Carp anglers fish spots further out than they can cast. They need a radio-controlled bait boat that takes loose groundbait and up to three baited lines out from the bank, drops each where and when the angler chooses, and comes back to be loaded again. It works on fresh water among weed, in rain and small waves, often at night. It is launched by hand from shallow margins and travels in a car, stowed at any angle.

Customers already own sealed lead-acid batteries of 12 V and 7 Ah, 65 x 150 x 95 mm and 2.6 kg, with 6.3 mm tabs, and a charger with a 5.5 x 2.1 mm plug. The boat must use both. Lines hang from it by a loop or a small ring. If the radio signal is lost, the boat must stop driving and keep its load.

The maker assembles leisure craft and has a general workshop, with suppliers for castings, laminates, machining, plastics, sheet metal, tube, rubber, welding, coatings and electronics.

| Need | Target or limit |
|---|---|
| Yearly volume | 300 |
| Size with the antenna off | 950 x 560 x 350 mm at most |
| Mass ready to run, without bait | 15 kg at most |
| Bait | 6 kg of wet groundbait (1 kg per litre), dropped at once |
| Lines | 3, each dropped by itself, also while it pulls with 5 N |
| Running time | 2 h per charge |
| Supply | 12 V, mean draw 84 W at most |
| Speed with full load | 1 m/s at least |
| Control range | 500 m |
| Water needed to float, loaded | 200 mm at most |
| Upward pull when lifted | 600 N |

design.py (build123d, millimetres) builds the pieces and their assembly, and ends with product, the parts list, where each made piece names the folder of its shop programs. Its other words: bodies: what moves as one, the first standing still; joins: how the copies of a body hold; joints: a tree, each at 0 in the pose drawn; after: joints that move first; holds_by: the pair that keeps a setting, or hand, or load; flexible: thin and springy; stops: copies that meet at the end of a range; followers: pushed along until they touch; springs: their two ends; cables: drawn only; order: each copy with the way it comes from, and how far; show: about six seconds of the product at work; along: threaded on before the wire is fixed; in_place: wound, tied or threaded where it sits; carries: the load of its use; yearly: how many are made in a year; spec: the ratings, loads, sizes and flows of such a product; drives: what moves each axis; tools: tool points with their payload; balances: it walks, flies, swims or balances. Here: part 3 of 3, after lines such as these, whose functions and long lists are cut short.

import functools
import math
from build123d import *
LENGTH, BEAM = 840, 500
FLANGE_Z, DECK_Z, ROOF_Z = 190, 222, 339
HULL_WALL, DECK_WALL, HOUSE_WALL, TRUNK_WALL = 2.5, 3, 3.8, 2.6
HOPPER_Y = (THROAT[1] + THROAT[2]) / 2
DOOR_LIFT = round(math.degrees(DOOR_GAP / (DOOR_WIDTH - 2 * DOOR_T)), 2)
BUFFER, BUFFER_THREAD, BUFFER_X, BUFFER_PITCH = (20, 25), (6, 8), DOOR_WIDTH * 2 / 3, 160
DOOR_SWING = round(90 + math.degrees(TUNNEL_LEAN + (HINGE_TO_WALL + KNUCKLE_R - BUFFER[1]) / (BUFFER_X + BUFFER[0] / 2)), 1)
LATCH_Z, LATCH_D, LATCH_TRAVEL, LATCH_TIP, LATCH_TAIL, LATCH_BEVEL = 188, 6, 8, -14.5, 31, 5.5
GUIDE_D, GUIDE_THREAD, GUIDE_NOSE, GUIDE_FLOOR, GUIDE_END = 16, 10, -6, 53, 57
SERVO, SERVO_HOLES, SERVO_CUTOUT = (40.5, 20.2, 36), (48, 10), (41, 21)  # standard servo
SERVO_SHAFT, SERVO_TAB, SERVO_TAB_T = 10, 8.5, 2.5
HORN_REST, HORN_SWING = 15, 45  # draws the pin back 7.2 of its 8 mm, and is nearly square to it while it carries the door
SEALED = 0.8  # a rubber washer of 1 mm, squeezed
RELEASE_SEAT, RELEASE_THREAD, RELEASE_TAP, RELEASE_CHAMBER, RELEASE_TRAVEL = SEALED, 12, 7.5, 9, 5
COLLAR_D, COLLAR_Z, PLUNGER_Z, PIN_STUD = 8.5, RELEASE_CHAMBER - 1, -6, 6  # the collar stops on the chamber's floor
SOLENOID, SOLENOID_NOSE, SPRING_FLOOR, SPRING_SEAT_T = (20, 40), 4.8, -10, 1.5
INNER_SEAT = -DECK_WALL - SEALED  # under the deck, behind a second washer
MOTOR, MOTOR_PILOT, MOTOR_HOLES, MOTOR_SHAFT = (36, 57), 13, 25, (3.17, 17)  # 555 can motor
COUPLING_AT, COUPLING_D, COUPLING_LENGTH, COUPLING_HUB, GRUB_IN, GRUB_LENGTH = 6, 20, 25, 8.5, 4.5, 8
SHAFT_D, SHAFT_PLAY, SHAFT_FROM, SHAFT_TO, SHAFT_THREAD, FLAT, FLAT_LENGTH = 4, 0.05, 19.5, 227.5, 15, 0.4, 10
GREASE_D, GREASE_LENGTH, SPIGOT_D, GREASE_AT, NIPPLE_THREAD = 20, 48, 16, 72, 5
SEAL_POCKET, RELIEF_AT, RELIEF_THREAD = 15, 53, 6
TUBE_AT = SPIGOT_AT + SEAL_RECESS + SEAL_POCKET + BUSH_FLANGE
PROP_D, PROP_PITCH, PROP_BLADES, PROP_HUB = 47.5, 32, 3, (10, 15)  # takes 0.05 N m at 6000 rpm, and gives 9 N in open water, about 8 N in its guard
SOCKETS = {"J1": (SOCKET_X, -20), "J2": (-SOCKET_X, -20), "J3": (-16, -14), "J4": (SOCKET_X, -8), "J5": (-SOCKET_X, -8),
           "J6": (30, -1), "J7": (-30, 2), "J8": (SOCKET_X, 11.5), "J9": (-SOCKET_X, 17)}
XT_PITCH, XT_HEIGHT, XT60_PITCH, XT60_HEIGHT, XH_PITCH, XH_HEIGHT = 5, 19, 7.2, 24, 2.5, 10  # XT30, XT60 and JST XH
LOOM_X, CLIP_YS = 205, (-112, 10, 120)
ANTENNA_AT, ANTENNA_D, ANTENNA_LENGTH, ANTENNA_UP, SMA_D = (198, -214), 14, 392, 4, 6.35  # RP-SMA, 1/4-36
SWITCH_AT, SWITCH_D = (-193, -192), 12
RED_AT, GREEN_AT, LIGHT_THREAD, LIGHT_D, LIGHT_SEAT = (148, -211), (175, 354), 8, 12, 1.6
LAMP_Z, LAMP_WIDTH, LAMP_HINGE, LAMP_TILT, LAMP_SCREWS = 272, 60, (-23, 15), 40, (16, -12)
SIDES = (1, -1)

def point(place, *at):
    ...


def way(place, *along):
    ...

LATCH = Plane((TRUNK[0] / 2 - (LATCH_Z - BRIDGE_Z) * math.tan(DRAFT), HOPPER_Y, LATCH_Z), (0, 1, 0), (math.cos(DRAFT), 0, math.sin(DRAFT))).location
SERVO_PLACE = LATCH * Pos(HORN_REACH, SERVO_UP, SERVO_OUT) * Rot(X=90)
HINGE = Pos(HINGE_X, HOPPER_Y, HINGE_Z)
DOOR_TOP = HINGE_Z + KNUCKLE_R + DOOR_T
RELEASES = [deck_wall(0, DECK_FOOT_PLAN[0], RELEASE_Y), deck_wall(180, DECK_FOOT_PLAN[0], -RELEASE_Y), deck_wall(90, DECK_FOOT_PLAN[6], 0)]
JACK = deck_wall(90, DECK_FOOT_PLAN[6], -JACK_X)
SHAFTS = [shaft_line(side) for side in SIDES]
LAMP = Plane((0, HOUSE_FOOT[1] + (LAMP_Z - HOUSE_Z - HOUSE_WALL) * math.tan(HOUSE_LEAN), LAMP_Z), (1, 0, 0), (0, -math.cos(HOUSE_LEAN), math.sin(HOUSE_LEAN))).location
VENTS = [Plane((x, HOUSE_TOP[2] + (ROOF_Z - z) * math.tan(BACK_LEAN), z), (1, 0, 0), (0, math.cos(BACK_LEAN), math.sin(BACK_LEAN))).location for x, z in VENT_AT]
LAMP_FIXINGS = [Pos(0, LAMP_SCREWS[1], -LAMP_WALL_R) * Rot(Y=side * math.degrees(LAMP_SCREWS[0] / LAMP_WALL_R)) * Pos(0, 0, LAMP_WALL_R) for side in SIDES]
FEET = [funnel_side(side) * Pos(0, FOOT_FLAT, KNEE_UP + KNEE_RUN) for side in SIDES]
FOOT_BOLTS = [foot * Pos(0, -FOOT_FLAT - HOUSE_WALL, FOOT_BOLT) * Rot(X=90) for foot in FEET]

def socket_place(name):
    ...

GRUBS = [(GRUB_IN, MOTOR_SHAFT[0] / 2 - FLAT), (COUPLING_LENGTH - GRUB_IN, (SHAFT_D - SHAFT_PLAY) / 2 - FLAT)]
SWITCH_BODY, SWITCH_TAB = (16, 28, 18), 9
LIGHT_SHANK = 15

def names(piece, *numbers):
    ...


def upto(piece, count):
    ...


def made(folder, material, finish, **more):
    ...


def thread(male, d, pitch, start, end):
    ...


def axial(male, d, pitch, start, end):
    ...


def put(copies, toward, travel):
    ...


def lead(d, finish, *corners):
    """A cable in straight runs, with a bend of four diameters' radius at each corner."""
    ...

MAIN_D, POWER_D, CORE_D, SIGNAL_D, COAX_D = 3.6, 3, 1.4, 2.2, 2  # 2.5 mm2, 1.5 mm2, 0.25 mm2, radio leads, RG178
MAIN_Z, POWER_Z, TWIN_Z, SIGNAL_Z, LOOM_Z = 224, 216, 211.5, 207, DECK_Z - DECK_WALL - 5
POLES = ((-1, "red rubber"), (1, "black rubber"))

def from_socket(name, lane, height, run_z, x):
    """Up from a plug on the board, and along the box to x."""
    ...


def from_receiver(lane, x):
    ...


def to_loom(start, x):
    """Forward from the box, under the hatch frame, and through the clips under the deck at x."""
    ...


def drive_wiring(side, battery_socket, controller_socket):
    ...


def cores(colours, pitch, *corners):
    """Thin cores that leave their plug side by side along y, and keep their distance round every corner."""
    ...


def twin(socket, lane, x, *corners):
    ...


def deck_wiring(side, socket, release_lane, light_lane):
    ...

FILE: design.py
def wiring():
    cables = [*drive_wiring(1, "J1", "J4"), *drive_wiring(-1, "J2", "J5"), *deck_wiring(1, "J8", -7.5, 2.5), *deck_wiring(-1, "J9", -2.5, 2.5)]
    for pole, _ in POLES:
        run = from_socket("J3", pole * XT60_PITCH / 2, XT60_HEIGHT, MAIN_Z, -160 - 4 * pole)
        tab = Vector(SWITCH_AT[0] - 4 * pole, SWITCH_AT[1] + SWITCH_TAB + 3, DECK_Z - DECK_WALL - SWITCH_BODY[2] - 5)
        cables.append(lead(MAIN_D, "red rubber", *run, *to_loom(run[-1][0], -LOOM_X - 2 * pole), (tab.X, tab.Y + 20, tab.Z), tab))
    end, behind = (point(JACK, 0, 0, SEALED - d) for d in (13, 40))
    cables += cores(("red", "black"), CORE_D, *from_socket("J7", 0, XH_HEIGHT, TWIN_Z, -102), (-102, 330, 196), behind, end)
    cables += twin("J8", -2.5, 168, *to_loom(168, LOOM_X - 2), (170, -180, 186), (*RED_AT, 186), (*RED_AT, DECK_Z + LIGHT_SEAT - LIGHT_SHANK))
    end, behind = (point(RELEASES[2], 0, 0, INNER_SEAT - SOLENOID[1] - d) for d in (0, 22))
    cables += twin("J8", 7.5, 112, (112, behind.Y, 196), behind, end)
    run = from_receiver(10, 174)
    cables.append(lead(COAX_D, "black rubber", *run, *to_loom(174, LOOM_X + 2), (ANTENNA_AT[0], -180, 192), (*ANTENNA_AT, 192), (*ANTENNA_AT, DECK_Z - 14)))
    end = point(SERVO_PLACE, SERVO_SHAFT + SERVO[0] / 2, 0, 4 - SERVO[2])
    cables += cores(("brown", "red", "orange"), CORE_D, *from_receiver(-14, 104), (104, 190, SIGNAL_Z), (end.X, 150, end.Z), end)
    plug = point(socket_place("J6"), 0, 0, XH_HEIGHT)
    return [*cables, lead(SIGNAL_D, "white rubber", *from_receiver(SOCKETS["J6"][1], plug.X), plug)]


def drive_steps(n):
    """A drive is built on the bench and bonded in as one: its tube finds the hull's hole, and its pad the floor between the bilges."""
    shaft, side = SHAFTS[n - 1], SIDES[n - 1]
    aft, up, first, second, four = way(shaft, 0, 0, 1), way(shaft, 0, 1, 0), 2 * n - 1, 2 * n, range(4 * n - 3, 4 * n + 1)
    return [
        {"group": f"motor {n}", "steps": [
            {"put": [f"Motor pad-{n}"]}, put(f"Motor bracket-{n}", up, 10), put(names("Pad screw", first, second), up, 60), put([f"Motor-{n}", f"Motor rotor-{n}"], -aft, 25),
            {"put": names("Motor screw", first, second), "path": [aft * 22, up * 40]}, put(f"Motor cut-out-{n}", up, 10),
            {"put": [f"Coupling-{n}"], "path": [aft * 12, up * 40]}, put(f"Grub screw-{first}", up, 20)]},
        {"group": f"drive {n}", "steps": [
            {"put": [f"Stern tube-{n}"]}, put(f"Grease collar-{n}", -aft, 30), put(f"Shaft bush-{first}", -aft, 40), put(f"Shaft bush-{second}", aft, 15),
            put(f"Shaft seal-{n}", -aft, 12), put(f"Seal clip-{n}", -aft, 5), put([f"Grease nipple-{n}", f"Relief valve-{n}"], up, 10),
            put(f"Tube boss-{n}", aft, 120), put(f"@motor {n}", -aft, 20)]},
        {"put": [f"@drive {n}"], "path": [-aft * 110, [0, 0, 220]]},
        put(f"Astern washer-{n}", up, 160),
        {"group": f"shaft {n}", "steps": [
            {"put": [f"Propeller shaft-{n}"]}, put(f"Lock nut-{n}", aft, 20), put(PROPELLERS[n - 1], aft, 15), put(f"Thrust washer-{n}", -aft, 205)]},
        put(f"@shaft {n}", aft, 280),
        put(f"Grub screw-{second}", up, 160),
        put(names("Guard insert", *four), TOP, 140),
        put(f"Weed guard-{n}", UNDER, 80),
        put(names("Guard screw", *four), UNDER, 80),
        *(put(copy, TOP, 220) for copy in (f"Battery tray-{n}", *names("Battery cradle", first, second))),
        {"put": [f"Speed controller-{n}", f"Fuse holder-{n}", f"Motor breaker-{n}"], "path": [[side * 10, 0, 0], [0, 0, 120]]},
    ]


def battery_steps(n):
    """By its loop: up out of the cradle, aft under the hatch, and up past the hatch frame."""
    return [
        {"group": f"battery {n}", "steps": [{"put": [f"Battery-{n}"]}, put(f"Battery lifter-{n}", TOP, 60)]},
        {"put": [f"@battery {n}"], "path": [[0, 0, 22], [0, 125, 0], [0, 0, 38], [-SIDES[n - 1] * 24.5, 0, 28], [0, 0, 150]]},
    ]


def release_steps(n):
    out = way(RELEASES[n - 1], 0, 0, 1)
    return [
        {"group": f"release {n}", "steps": [{"put": [f"Solenoid-{n}", f"Plunger-{n}"]}, put(f"Release spring-{n}", out, 20), put(f"Release pin-{n}", out, 20), put(f"Release seal-{n + 3}", out, 25)]},
        {"put": [f"@release {n}"], "path": [-out * 30, [0, 0, -50]]},
        put(f"Release seal-{n}", out, 25),
        {"group": f"release head {n}", "steps": [{"put": [f"Release head-{n}"]}, put(f"Pin seal-{n}", -out, 15)]},
        put(f"@release head {n}", out, 30),  # held by its flats, slit down, while the solenoid is screwed into it
    ]


TOP, UNDER = [0, 0, 1], [0, 0, -1]
LATCH_OUT, LATCH_UP, LAMP_OUT = way(LATCH, 0, 0, 1), way(LATCH, 0, 1, 0), way(LAMP, 0, 0, 1)
PROPELLERS = ["Port propeller-1", "Starboard propeller-1"]
PROPELLER_AXES, RELEASE_AXES = ["port propeller", "starboard propeller"], ["port release", "starboard release", "stern release"]
LAMP_HEAD = ["Lamp body-1", "Lamp bezel-1", "Lamp reflector-1"]
PLUGS = [*upto("Power plug", 2), *upto("Controller plug", 2), "Switch plug-1", "Receiver plug-1", "Signal plug-1", "Charge plug-1", "Deck plug-1"]
WHITE, STAINLESS, ALUMINIUM = "#e6e4e0 plastic", "stainless steel", "aluminium"
MOTOR_NAME = "brushed DC motor 555, 12 V 45 W, 6000 rpm at 0.05 N m, stall 0.25 N m at 17 A, with built-in fan and suppression capacitors"
SERVO_NAME = "waterproof standard servo 6 V, 1 N m, with arm"
SOLENOID_NAME = "tubular pull solenoid 20 x 40, 12 V 30 W at 25 % duty, 10 s on at most, 9 N at 5 mm stroke, conical 8 mm plunger, M12x1 nose, twin lead"
LAMP_NAME = "LED head lamp with its own three AAA cells and ratchet torque hinge"
PROPELLER_THREAD = [axial(False, SHAFT_D, 0.7, 0, PROP_HUB[1] - 2)]

LIGHT = dict(material="PC", grams=4, threads=[axial(True, LIGHT_THREAD, 1, 0, -LIGHT_SHANK)])

product = {
    "name": "Radio-controlled catamaran bait boat",
    "yearly": 300,
    "pieces": {
        "Hull": made("hull", "ASA", WHITE),
        "Deck": made("deck", "ASA", WHITE),
        "Deckhouse": made("deckhouse", "ASA", WHITE),
        "Hopper trunk": made("hopper_trunk", "ASA", WHITE),
        "Deck gasket": made("deck_gasket", "foam", "#c9c0a8 plastic"),
        "Trunk gasket": made("trunk_gasket", "foam", "#c9c0a8 plastic"),
        "Hatch frame": made("hatch_frame", "aluminium 6063-T6", ALUMINIUM),
        "Cover frame": made("cover_frame", "aluminium 6063-T6", ALUMINIUM),
        "Deck insert": made("deck_insert", "brass C360", "brass"),
        "Cover washer": {"bought": "large washer ISO 7093, 4.3 x 12 x 1", "material": "stainless steel 304", "finish": STAINLESS, "grams": 0.8},
        "Cover screw": {"bought": "ISO7380 M4x8", "finish": STAINLESS},
        "Handle bar": made("handle_bar", "stainless steel 304", STAINLESS),
        "Handle grip": {"bought": "EPDM grip hose 10 x 14, cut to length", "material": "rubber EPDM", "finish": "black rubber", "grams": 15},
        "Handle foot": made("handle_foot", "brass C360", "brass"),
        "Backing plate": made("backing_plate", "aluminium 5052-H32", ALUMINIUM),
        "Handle washer": {"bought": "NYLON M5"},
        "Handle bolt": {"bought": "ISO4762 M5x14", "finish": STAINLESS},
        "Door": made("door", "aluminium 5052-H32", ALUMINIUM),
        "Door catch": made("door_catch", "acetal (POM)", "black plastic"),
        "Catch screw": {"bought": "TAPPING 2.9x9.5", "finish": STAINLESS},
        "Door buffer": {"bought": "rubber buffer 20 x 25, with bonded stainless M6 insert", "material": "rubber EPDM", "finish": "black rubber", "grams": 13, "threads": [axial(False, BUFFER_THREAD[0], 1, 0, -BUFFER_THREAD[1])]},
        "Buffer screw": {"bought": "ISO7380 M6x8", "finish": STAINLESS},
        "Hinge pin": made("hinge_pin", "stainless steel 304", STAINLESS),
        "Hinge block": made("hinge_block", "acetal (POM)", "black plastic"),
        "Hinge washer": {"bought": "NYLON M3"},
        "Hinge screw": {"bought": "TAPPING 2.9x13", "finish": STAINLESS},
        "Latch guide": made("latch_guide", "brass C360", "brass"),
        "Latch pin": made("latch_pin", "stainless steel 303", STAINLESS),
        "Latch seal": {"bought": "ORING 4.2x1"},
        "Latch spring": made("latch_spring", "stainless steel 304", STAINLESS),
        "Cross pin": {"bought": "ISO2338 3x16", "finish": STAINLESS},
        "Guide washer": {"bought": "sealing washer 10 x 16 x 1", "material": "PA6", "finish": "white plastic", "grams": 0.2},
        "Guide nut": {"bought": "ISO4035 M10x1", "finish": STAINLESS},
        "Servo bracket": made("servo_bracket", "aluminium 5052-H32", ALUMINIUM),
        "Bracket washer": {"bought": "NYLON M3"},
        "Bracket screw": {"bought": "ISO7380 M3x10", "finish": STAINLESS},
        "Bracket nut": {"bought": "ISO10511 M3", "finish": STAINLESS},
        "Servo": {"bought": SERVO_NAME, "material": "PA6-GF30", "finish": "black plastic", "grams": 46},
        "Servo horn": {"bought": SERVO_NAME, "material": "aluminium 6061-T6", "finish": "red paint", "grams": 5},
        "Servo screw": {"bought": "TAPPING 2.9x6.5", "finish": STAINLESS},
        "Release head": made("release_head", "stainless steel 303", STAINLESS),
        "Release seal": {"bought": "flat rubber washer 12 x 20 x 1", "material": "rubber EPDM", "finish": "black rubber", "grams": 0.3},
        "Pin seal": {"bought": "ORING 2.8x1"},
        "Release pin": made("release_pin", "brass C360", "brass"),
        "Release spring": made("release_spring", "stainless steel 304", STAINLESS),
        "Solenoid": {"bought": SOLENOID_NAME, "material": "mild steel S235", "finish": "zinc steel", "grams": 72, "threads": [axial(True, RELEASE_THREAD, 1, SOLENOID_NOSE, INNER_SEAT)]},
        "Plunger": {"bought": SOLENOID_NAME, "material": "free-cutting steel 11SMnPb30", "finish": "zinc steel", "grams": 7, "threads": [axial(False, 3, 0.5, 0, -PIN_STUD - 2)]},
        "Motor pad": made("motor_pad", "ABS", "grey plastic"),
        "Motor bracket": made("motor_bracket", "aluminium 5052-H32", ALUMINIUM),
        "Pad screw": {"bought": "TAPPING 2.9x13", "finish": STAINLESS},
        "Motor": {"bought": MOTOR_NAME, "material": "mild steel S235", "finish": "zinc steel", "grams": 140,
                  "threads": [thread(False, 3, 0.5, [side * MOTOR_HOLES / 2, 0, 0], [side * MOTOR_HOLES / 2, 0, -5]) for side in SIDES]},
        "Motor rotor": {"bought": MOTOR_NAME, "material": "steel C45", "finish": "steel", "grams": 80},
        "Motor cut-out": {"bought": "self-resetting bimetal thermal switch, opens at 85 C, 16 V 20 A, a lead at each end", "material": "mild steel S235", "finish": "zinc steel", "grams": 3},
        "Motor screw": {"bought": "ISO4762 M3x6", "finish": STAINLESS},
        "Coupling": {"bought": "flexible jaw coupling 20 x 25, bores 3.17 and 4, for 0.2 mm and 1 degree out of line", "material": "aluminium 6061-T6", "finish": ALUMINIUM, "grams": 18,
                     "threads": [thread(False, 4, 0.7, [0, COUPLING_D / 2, z], [0, 0, z]) for z, _ in GRUBS]},
        "Grub screw": {"bought": "ISO4026 M4x8", "finish": STAINLESS},
        "Propeller shaft": made("propeller_shaft", "stainless steel 304", STAINLESS),
        "Stern tube": made("stern_tube", "brass C260", "brass"),
        "Shaft bush": made("shaft_bush", "phosphor bronze", "bronze"),
        "Shaft seal": {"bought": "radial shaft seal 4 x 12 x 6, with stainless spring", "material": "rubber NBR", "finish": "black rubber", "grams": 1},
        "Seal clip": {"bought": "internal retaining ring (circlip) DIN 472 12 x 1", "material": "stainless spring steel 301", "finish": STAINLESS, "grams": 0.4, "flexible": True},
        "Astern washer": {"bought": "carbon-filled PTFE thrust washer 4.3 x 16 x 1, for dry running", "material": "PTFE", "finish": "black plastic", "grams": 0.4},
        "Thrust washer": {"bought": "NYLON M4"},
        "Grease collar": made("grease_collar", "brass C360", "brass"),
        "Grease nipple": {"bought": "grease nipple M5", "material": "brass C360", "finish": "chrome", "grams": 2, "threads": [axial(True, NIPPLE_THREAD, 0.8, 0, -4.5)]},
        "Relief valve": {"bought": "grease pressure-relief valve M6, opens at 0.2 bar", "material": "brass C360", "finish": "brass", "grams": 3, "threads": [axial(True, RELIEF_THREAD, 1, 0, -5)]},
        "Tube boss": made("tube_boss", "ABS", "grey plastic"),
        "Lock nut": {"bought": "ISO4032 M4", "finish": STAINLESS},
        "Port propeller": {"bought": "three-blade model boat propeller 47.5 mm, pitch 32, left hand, brass M4 insert", "material": "PA6-GF30", "finish": "black plastic", "grams": 6, "threads": PROPELLER_THREAD},
        "Starboard propeller": {"bought": "three-blade model boat propeller 47.5 mm, pitch 32, right hand, brass M4 insert", "material": "PA6-GF30", "finish": "black plastic", "grams": 6, "threads": PROPELLER_THREAD},
        "Weed guard": made("weed_guard", "stainless steel 304", STAINLESS),
        "Guard insert": made("guard_insert", "brass C360", "brass"),
        "Guard screw": {"bought": "ISO7380 M4x8", "finish": STAINLESS},
        "Battery tray": made("battery_tray", "aluminium 5052-H32", ALUMINIUM),
        "Battery cradle": made("battery_cradle", "foam", "#77746c plastic"),
        "Battery": {"bought": "sealed lead-acid battery 12 V 7 Ah, 6.3 mm tabs", "material": "ABS", "finish": "black plastic", "grams": 2600},
        "Battery strap": {"bought": "hook-and-loop strap 25 x 400", "material": "fabric", "finish": "blue plastic", "grams": 9},
        "Battery lifter": {"bought": "self-adhesive webbing carrying loop 20 x 270", "material": "fabric", "finish": "red plastic", "grams": 5},
        "Battery terminal": {"bought": "insulated push-on spring clip terminal 6.3 x 0.8", "material": "brass C260", "finish": "blue plastic", "grams": 1},
        "Fuse holder": {"bought": "splash-proof in-line holder with blade fuse 15 A", "material": "PVC", "finish": "black plastic", "grams": 12},
        "Motor breaker": {"bought": "splash-proof in-line holder with self-resetting blade fuse (thermal breaker) 6 A", "material": "PVC", "finish": "black plastic", "grams": 14},
        "Electronics box": made("electronics_box", "ABS", "light grey plastic"),
        "Box lid": made("box_lid", "acrylic", "clear"),
        "Lid screw": {"bought": "TAPPING 2.9x9.5", "finish": STAINLESS},
        "Distribution board": made("distribution_board", "FR4", "green plastic"),
        "Board screw": {"bought": "TAPPING 2.9x9.5", "finish": STAINLESS},
        "Power plug": {"bought": "XT30 connector, male half on the board, female on the lead, 15 A, 30 A peak", "material": "PA6", "finish": "yellow plastic", "grams": 2},
        "Controller plug": {"bought": "XT30 connector, female half on the board, male on the lead, 15 A, 30 A peak", "material": "PA6", "finish": "yellow plastic", "grams": 2},
        "Switch plug": {"bought": "XT60 connector, female half on the board, male on the lead, 30 A, 60 A peak", "material": "PA6", "finish": "yellow plastic", "grams": 7},
        "Receiver plug": {"bought": "JST XH connector, 5 ways, socket with plug, 3 A", "material": "PA6", "finish": "white plastic", "grams": 1},
        "Signal plug": {"bought": "JST XH connector, 4 ways, socket with plug, 3 A", "material": "PA6", "finish": "white plastic", "grams": 1},
        "Charge plug": {"bought": "JST XH connector, 2 ways, socket with plug, 3 A", "material": "PA6", "finish": "white plastic", "grams": 0.5},
        "Deck plug": {"bought": "JST XH connector, 8 ways, socket with plug, 3 A", "material": "PA6", "finish": "white plastic", "grams": 1.5},
        "Receiver": {"bought": "six-channel 2.4 GHz hopping radio receiver 6 V 0.3 W, with mixing and failsafe", "material": "ABS", "finish": "dark grey plastic", "grams": 15},
        "Speed controller": {"bought": "reversing brushed speed controller 6 to 16 V 40 A, with programmable current limit (set to 17 A for 1 s, then 4 A) and 6 V 3 A receiver supply", "material": "aluminium 6063-T6", "finish": "blue paint", "grams": 50},
        "Charge socket": {"bought": "JACK 5.5x2.1"},
        "Socket seal": {"bought": "flat rubber washer 8 x 12 x 1", "material": "rubber EPDM", "finish": "black rubber", "grams": 0.1},
        "Socket cap": {"bought": "push-in sealing cap for a 5.5 mm socket", "material": "silicone", "finish": "black rubber", "grams": 0.3},
        "Vent patch": {"bought": "self-adhesive water-repellent vent mesh 26 mm, 60 % open", "material": "fabric", "finish": "white plastic", "grams": 0.1},
        "Socket nut": {"bought": "ISO4035 M8x1"},
        "Cable clip": {"bought": "self-adhesive cable clip", "material": "PA6", "finish": "white plastic", "grams": 1},
        "Antenna": {"bought": "2.4 GHz whip antenna 9 dBi, RP-SMA", "material": "TPE", "finish": "black plastic", "grams": 42, "threads": [axial(False, SMA_D, 0.706, 0, 7)]},
        "Antenna socket": {"bought": "waterproof RP-SMA bulkhead socket on RG178 lead", "material": "brass C360", "finish": "brass", "grams": 5, "threads": [axial(True, SMA_D, 0.706, ANTENNA_UP + 7, INNER_SEAT)]},
        "Antenna seal": {"bought": "flat rubber washer 6.35 x 11 x 1", "material": "rubber EPDM", "finish": "black rubber", "grams": 0.1},
        "Antenna nut": {"bought": "panel nut 1/4-36", "material": "brass C360", "finish": "brass", "grams": 0.6, "threads": [axial(False, SMA_D, 0.706, 0, 3)]},
        "Main switch": {"bought": "toggle switch 12 V 50 A, M12x0.75 bushing", "material": "bakelite", "finish": "black plastic", "grams": 22, "threads": [axial(True, SWITCH_D, 0.75, 5.5, -DECK_WALL)]},
        "Switch boot": {"bought": "flexible sealing boot with moulded-in nut M12x0.75", "material": "silicone", "finish": "black rubber", "grams": 4, "threads": [axial(False, SWITCH_D, 0.75, 0, 6)]},
        "Red light": {"bought": "red LED panel light 2 V 20 mA, M8x1, twin lead", "finish": "#d0141e plastic", **LIGHT},
        "Green light": {"bought": "green LED panel light 3 V 20 mA, M8x1, twin lead", "finish": "#10e090 plastic", **LIGHT},
        "Light seal": {"bought": "NYLON M8"},
        "Light nut": {"bought": "ISO4035 M8x1"},
        "Lamp base": {"bought": LAMP_NAME, "material": "ABS", "finish": "black plastic", "grams": 16},
        "Lamp body": {"bought": LAMP_NAME, "material": "ABS", "finish": "silver paint", "grams": 58},
        "Lamp bezel": {"bought": LAMP_NAME, "material": "ABS", "finish": "black plastic", "grams": 10},
        "Lamp reflector": {"bought": LAMP_NAME, "material": "PC", "finish": "#f2f2f2 paint", "grams": 5},
        "Lamp washer": {"bought": "NYLON M3"},
        "Lamp screw": {"bought": "TAPPING 2.9x9.5", "finish": STAINLESS},
    },
    "bodies": {
        "boat": ["Hull-1"],
        **{axis: [*(f"{piece}-{n}" for piece in ("Motor rotor", "Coupling", "Propeller shaft", "Lock nut")), *names("Grub screw", 2 * n - 1, 2 * n), PROPELLERS[n - 1]] for n, axis in enumerate(PROPELLER_AXES, 1)},
        "door": ["Door-1", "Door catch-1", *upto("Catch screw", 2), *upto("Door buffer", 2), *upto("Buffer screw", 2)],
        "latch": ["Latch pin-1", "Latch seal-1", "Cross pin-1"],
        "horn": ["Servo horn-1"],
        **{axis: [f"Plunger-{n}", f"Release pin-{n}"] for n, axis in enumerate(RELEASE_AXES, 1)},
        "lamp": LAMP_HEAD,
    },
    # Threadlocker holds and seals the threads of the drives, the latch guide and the releases. The two frames are bonded with a tough polyurethane, which lets the shells expand.
    "joins": [
        *(["Hull-1", copy, "glue"] for copy in ("Deck-1", "Hopper trunk-1", "Electronics box-1", *upto("Motor pad", 2), *upto("Tube boss", 2), *upto("Guard insert", 8), *upto("Battery tray", 2))),
        *(["Deck-1", copy, "glue"] for copy in ("Deck gasket-1", "Hatch frame-1", *upto("Deck insert", 6), *upto("Cable clip", 6))),
        *(["Deckhouse-1", copy, "glue"] for copy in ("Cover frame-1", *upto("Backing plate", 2), *upto("Vent patch", 2))),
        ["Hopper trunk-1", "Trunk gasket-1", "glue"],
        *(["Hull-1", copy, "glue"] for copy in (*upto("Speed controller", 2), *upto("Fuse holder", 2), *upto("Motor breaker", 2))),  # foam tape that peels off
        ["Electronics box-1", "Receiver-1", "glue"],  # foam tape that peels off
        ["Charge socket-1", "Socket cap-1", "press"],  # pulled out by hand for charging
        ["Latch pin-1", "Cross pin-1", "press"],
        *(["Handle bar-1", foot, "glue"] for foot in upto("Handle foot", 2)),
        *([f"Motor-{n}", f"Motor cut-out-{n}", "glue"] for n in (1, 2)),
        *([f"Stern tube-{n}", f"Tube boss-{n}", "glue"] for n in (1, 2)),
        *([f"Stern tube-{n}", f"Grease collar-{n}", "solder"] for n in (1, 2)),
        *([f"Grease collar-{n}", f"Shaft seal-{n}", "press"] for n in (1, 2)),
        *([f"Stern tube-{(n + 1) // 2}", f"Shaft bush-{n}", "press"] for n in (1, 2, 3, 4)),
        *([copy, f"Battery cradle-{2 * n - 1}", "glue"] for n in (1, 2) for copy in (f"Battery tray-{n}", f"Battery cradle-{2 * n}")),
        *([f"Battery-{n}", f"Battery lifter-{n}", "glue"] for n in (1, 2)),
        *([f"Battery strap-{n}", f"Battery-{n}", "tie"] for n in (1, 2)),  # closed by its hooks and loops round battery and tray
        *([f"Battery-{(n + 1) // 2}", f"Battery terminal-{n}", "clamp"] for n in (1, 2, 3, 4)),
        *(["Distribution board-1", plug, "solder"] for plug in PLUGS),  # only the socket is soldered, and the plug pulls out of it
    ],
    "joints": [
        *({"name": axis, "type": "hinge", "on": "boat", "moves": axis, "at": point(shaft, 0, 0, TUBE_AT), "axis": way(shaft, 0, 0, side)} for axis, shaft, side in zip(PROPELLER_AXES, SHAFTS, SIDES)),
        {"name": "servo", "type": "hinge", "on": "boat", "moves": "horn", "at": SERVO_PLACE.position, "axis": LATCH_UP, "range": [0, HORN_SWING]},
        {"name": "latch", "type": "slide", "on": "boat", "moves": "latch", "at": LATCH.position, "axis": LATCH_OUT, "range": [0, LATCH_TRAVEL]},
        {"name": "door", "type": "hinge", "on": "boat", "moves": "door", "at": HINGE.position, "axis": [0, 1, 0], "range": [-DOOR_LIFT, DOOR_SWING], "after": {"servo": HORN_SWING}, "holds_by": ["Latch pin-1", "Door catch-1"]},
        *({"name": axis, "type": "slide", "on": "boat", "moves": axis, "at": place.position, "axis": way(place, 0, 0, -1), "range": [0, RELEASE_TRAVEL]} for axis, place in zip(RELEASE_AXES, RELEASES)),
        {"name": "lamp tilt", "type": "hinge", "on": "boat", "moves": "lamp", "at": point(LAMP, 0, *LAMP_HINGE), "axis": [1, 0, 0], "range": [0, LAMP_TILT], "holds_by": ["Lamp base-1", "Lamp body-1"]},
    ],
    "stops": [
        {"joint": "door", "at": DOOR_SWING, "between": ["Door buffer-1", "Hull-1"]},
        {"joint": "door", "at": -DOOR_LIFT, "between": ["Door-1", "Hull-1"]},
        *({"joint": axis, "at": 0, "between": [f"Release pin-{n}", f"Release head-{n}"]} for n, axis in enumerate(RELEASE_AXES, 1)),
        *({"joint": axis, "at": RELEASE_TRAVEL, "between": [f"Plunger-{n}", f"Solenoid-{n}"]} for n, axis in enumerate(RELEASE_AXES, 1)),
    ],
    "followers": [{"joint": "latch", "between": ["Cross pin-1", "Servo horn-1"], "toward": -1}],
    "springs": [
        {"copy": "Latch spring-1", "from": ["latch", point(LATCH, 0, 0, LATCH_TAIL)], "to": ["boat", point(LATCH, 0, 0, GUIDE_FLOOR)]},
        *({"copy": f"Release spring-{n}", "from": ["boat", point(place, 0, 0, SPRING_FLOOR)], "to": [axis, point(place, 0, 0, COLLAR_Z)]} for n, (axis, place) in enumerate(zip(RELEASE_AXES, RELEASES), 1)),
    ],
    "drives": [
        *({"joint": axis, "by": [f"Motor-{n}", f"Motor rotor-{n}"], "rated": 0.05, "peak": 0.25, "speed": 36000} for n, axis in enumerate(PROPELLER_AXES, 1)),
        {"joint": "servo", "by": ["Servo-1", "Servo horn-1"], "rated": 0.5, "peak": 1, "speed": 300},
        *({"joint": axis, "by": [f"Solenoid-{n}", f"Plunger-{n}"], "rated": 9, "peak": 20, "speed": 100} for n, axis in enumerate(RELEASE_AXES, 1)),
    ],
    "tools": [{"on": "Door-1", "at": [0, HOPPER_Y, DOOR_TOP], "payload_kg": 6}],
    "balances": True,  # it floats
    # 12 V, 4.8 A with the handset's throttle capped, 8 A without the cap and 34 A at the start: two batteries in parallel, each through its 15 A fuse and 1.5 mm2 to J1 or J2; main switch (50 A, J3, 2.5 mm2), which stops everything.
    #   Each speed controller (40 A) hangs on J4 or J5 and feeds its motor (4 A, 17 A stalled) by the yellow and blue pair.
    #   After 1 s it holds the motor to its rated 4 A (11 W in the winding), so that a propeller that drags weed only turns more slowly.
    #   If the fan is then too slow to cool it, the cut-out on the can, in the blue lead, opens at 85 C and resets itself.
    #   A 6 A breaker in the yellow lead backs up a failed controller; the battery fuses hold meanwhile, so radio, lights and the other motor stay alive.
    #   Behind a 4 A fuse, each solenoid (2.5 A, one at a time, for 5 s at most) has a MOSFET and a flyback diode, each light (15 mA) a resistor: red and black pairs from J8 and J9.
    #   No plug fits a socket of another job: they differ in size, gender or number of ways.
    # 6 V, 3 A, from the port speed controller alone: receiver and servo (brown, red and orange).
    #   The leads that take the channels to the controllers and to J6 have three and four cores, and are drawn as one white cable each
    # 5 V, 20 mA, from the board's regulator: its microcontroller, which pulses the releases and flashes the lights when the batteries are low.
    # Charging, 14.8 V 1.5 A and then on float: capped socket at the stern, J7, a 2 A fuse and a blocking diode, ahead of the main switch. The head lamp has its own cells and switch.
    "cables": wiring(),
    "order": [
        {"put": ["Hull-1"]},
        put("Hopper trunk-1", TOP, 40),  # located by its holes for the hinge screws
        *drive_steps(1),
        *drive_steps(2),
        {"group": "door", "steps": [
            {"put": ["Door-1"]}, put("Door catch-1", TOP, 10), put(upto("Catch screw", 2), UNDER, 20), put(upto("Door buffer", 2), UNDER, 15), put(upto("Buffer screw", 2), TOP, 20),
            put("Hinge pin-1", [0, 1, 0], 305), *(put(f"Hinge block-{n}", [0, side, 0], 20) for n, side in enumerate(SIDES, 1))]},
        put("@door", UNDER, 210),
        put(upto("Hinge washer", 4), TOP, 80),
        put(upto("Hinge screw", 4), TOP, 80),
        {"put": ["Servo bracket-1"], "path": [LATCH_OUT * 10, [0, 0, 80]]},
        *({"put": [copy], "path": [-LATCH_OUT * 30, [0, 0, 80]]} for copy in ("Bracket washer-1", "Bracket screw-1")),
        put("Bracket nut-1", LATCH_OUT, 200),
        {"group": "latch", "steps": [
            {"put": ["Latch guide-1"]}, put("Latch spring-1", -LATCH_OUT, 62),
            {"group": "latch pin", "steps": [{"put": ["Latch pin-1"]}, put("Latch seal-1", -LATCH_OUT, 18)]},
            put("@latch pin", -LATCH_OUT, 45), put("Cross pin-1", LATCH_UP, 15)]},
        *({"put": [copy], "path": [[0, -30, 0], [-30, 0, 0], [0, 0, 80]]} for copy in ("Guide washer-1", "Guide nut-1")),
        {"put": ["@latch"], "path": [LATCH_OUT * 60, [0, 0, 80]]},
        {"put": ["Servo-1", "Servo horn-1"], "path": [LATCH_UP * 9, [0, 15, 0], LATCH_UP * 50]},
        put(upto("Servo screw", 4), LATCH_UP, 50),
        put("Trunk gasket-1", TOP, 10),
        {"put": ["Electronics box-1"], "path": [[0, 3, 0], [0, 0, 80]]},  # slid forward against the trunk's flange
        {"group": "board", "steps": [{"put": ["Distribution board-1"]}, put(PLUGS, TOP, 10)]},
        put(["@board"], TOP, 70),
        put([*upto("Board screw", 4), "Receiver-1"], TOP, 80),
        put("Box lid-1", TOP, 40),
        put(upto("Lid screw", 4), TOP, 30),
        {"group": "deck", "steps": [
            {"put": ["Deck-1"]},
            put(["Hatch frame-1", "Antenna seal-1"], UNDER, 70),
            put([*upto("Deck insert", 6), *upto("Cable clip", 6), "Antenna socket-1", "Main switch-1"], UNDER, 70),
            put(["Antenna nut-1", "Switch boot-1", "Deck gasket-1", *upto("Light seal", 3)], TOP, 30),
            put(["Red light-1", *upto("Green light", 2)], TOP, 30),
            put(upto("Light nut", 3), UNDER, 40),
            *(put(copy, way(JACK, 0, 0, 1), 25) for copy in ("Socket seal-1", "Charge socket-1", "Socket cap-1")),
            {"put": ["Socket nut-1"], "path": [way(JACK, 0, 0, -14), [0, 0, -40]]},
            *release_steps(1), *release_steps(2), *release_steps(3)]},
        put("@deck", TOP, 80),
        *battery_steps(1),
        *battery_steps(2),
        {"put": upto("Battery strap", 2), "in_place": "tied"},  # laid through the tray's slots before it is bonded, and closed here
        *({"put": names("Battery terminal", 2 * n - 1, 2 * n), "path": [[0, 80, 0], [0, 0, 70], [-side * 35, 0, 0], [0, 0, 120]]} for n, side in enumerate(SIDES, 1)),
        {"group": "handle", "steps": [  # the epoxy in the feet cures after they are bolted down; the grip is cut to fit between them
            {"put": ["Handle bar-1"]}, {"put": ["Handle grip-1"], "along": "Handle bar-1"}, *(put(f"Handle foot-{n}", way(foot, 0, 0, 1), 25) for n, foot in enumerate(FEET, 1))]},
        {"group": "deckhouse", "steps": [
            {"put": ["Deckhouse-1"]},
            put("Cover frame-1", UNDER, 20),  # set by a jig on the flange's six holes
            put(upto("Vent patch", 2), way(VENTS[0], 0, 0, -1), 10),
            put("@handle", TOP, 50),
            *(put(f"{piece}-{n}", way(place, 0, 0, 1), 20) for piece in ("Backing plate", "Handle washer", "Handle bolt") for n, place in enumerate(FOOT_BOLTS, 1)),
            put(["Lamp base-1", *LAMP_HEAD], LAMP_OUT, 40),
            *(put(f"{piece}-{n}", way(LAMP * fixing, 0, 0, -1), 20) for piece in ("Lamp washer", "Lamp screw") for n, fixing in enumerate(LAMP_FIXINGS, 1))]},
        put("@deckhouse", TOP, 60),
        put(upto("Cover washer", 6), TOP, 90),
        put(upto("Cover screw", 6), TOP, 90),
        put("Antenna-1", TOP, 90),
    ],
    "show": [
        {"move": {"port propeller": 1440, "starboard propeller": 1440, "lamp tilt": 25}, "seconds": 1.8, "steady": True},
        {"move": {"servo": HORN_SWING}, "seconds": 0.4},
        {"move": {"door": DOOR_SWING}, "seconds": 0.9},
        *({"move": {axis: RELEASE_TRAVEL if axis == fired else 0 for axis in RELEASE_AXES}, "seconds": 0.3} for fired in RELEASE_AXES),
        {"move": {"port propeller": 2520, "starboard propeller": 360, RELEASE_AXES[-1]: 0}, "seconds": 1.2, "steady": True},
        {"move": {"door": 0, "lamp tilt": 0}, "seconds": 0.9},  # pushed shut by hand, the door also latches with the servo at rest
        {"move": {"servo": 0}, "seconds": 0.3},
    ],
    "carries": [{"on": ["Door-1"], "newtons": 60}],
    "spec": {
        "size": [BEAM, LENGTH, None],
        "grams": 13600,  # 8.4 kg and two batteries of 2.6 kg
        "volts": 12, "watts": 84, "run_hours": 2,
        "loads": [{"on": "Handle bar-1", "newtons": 600, "way": TOP}],
    },
}
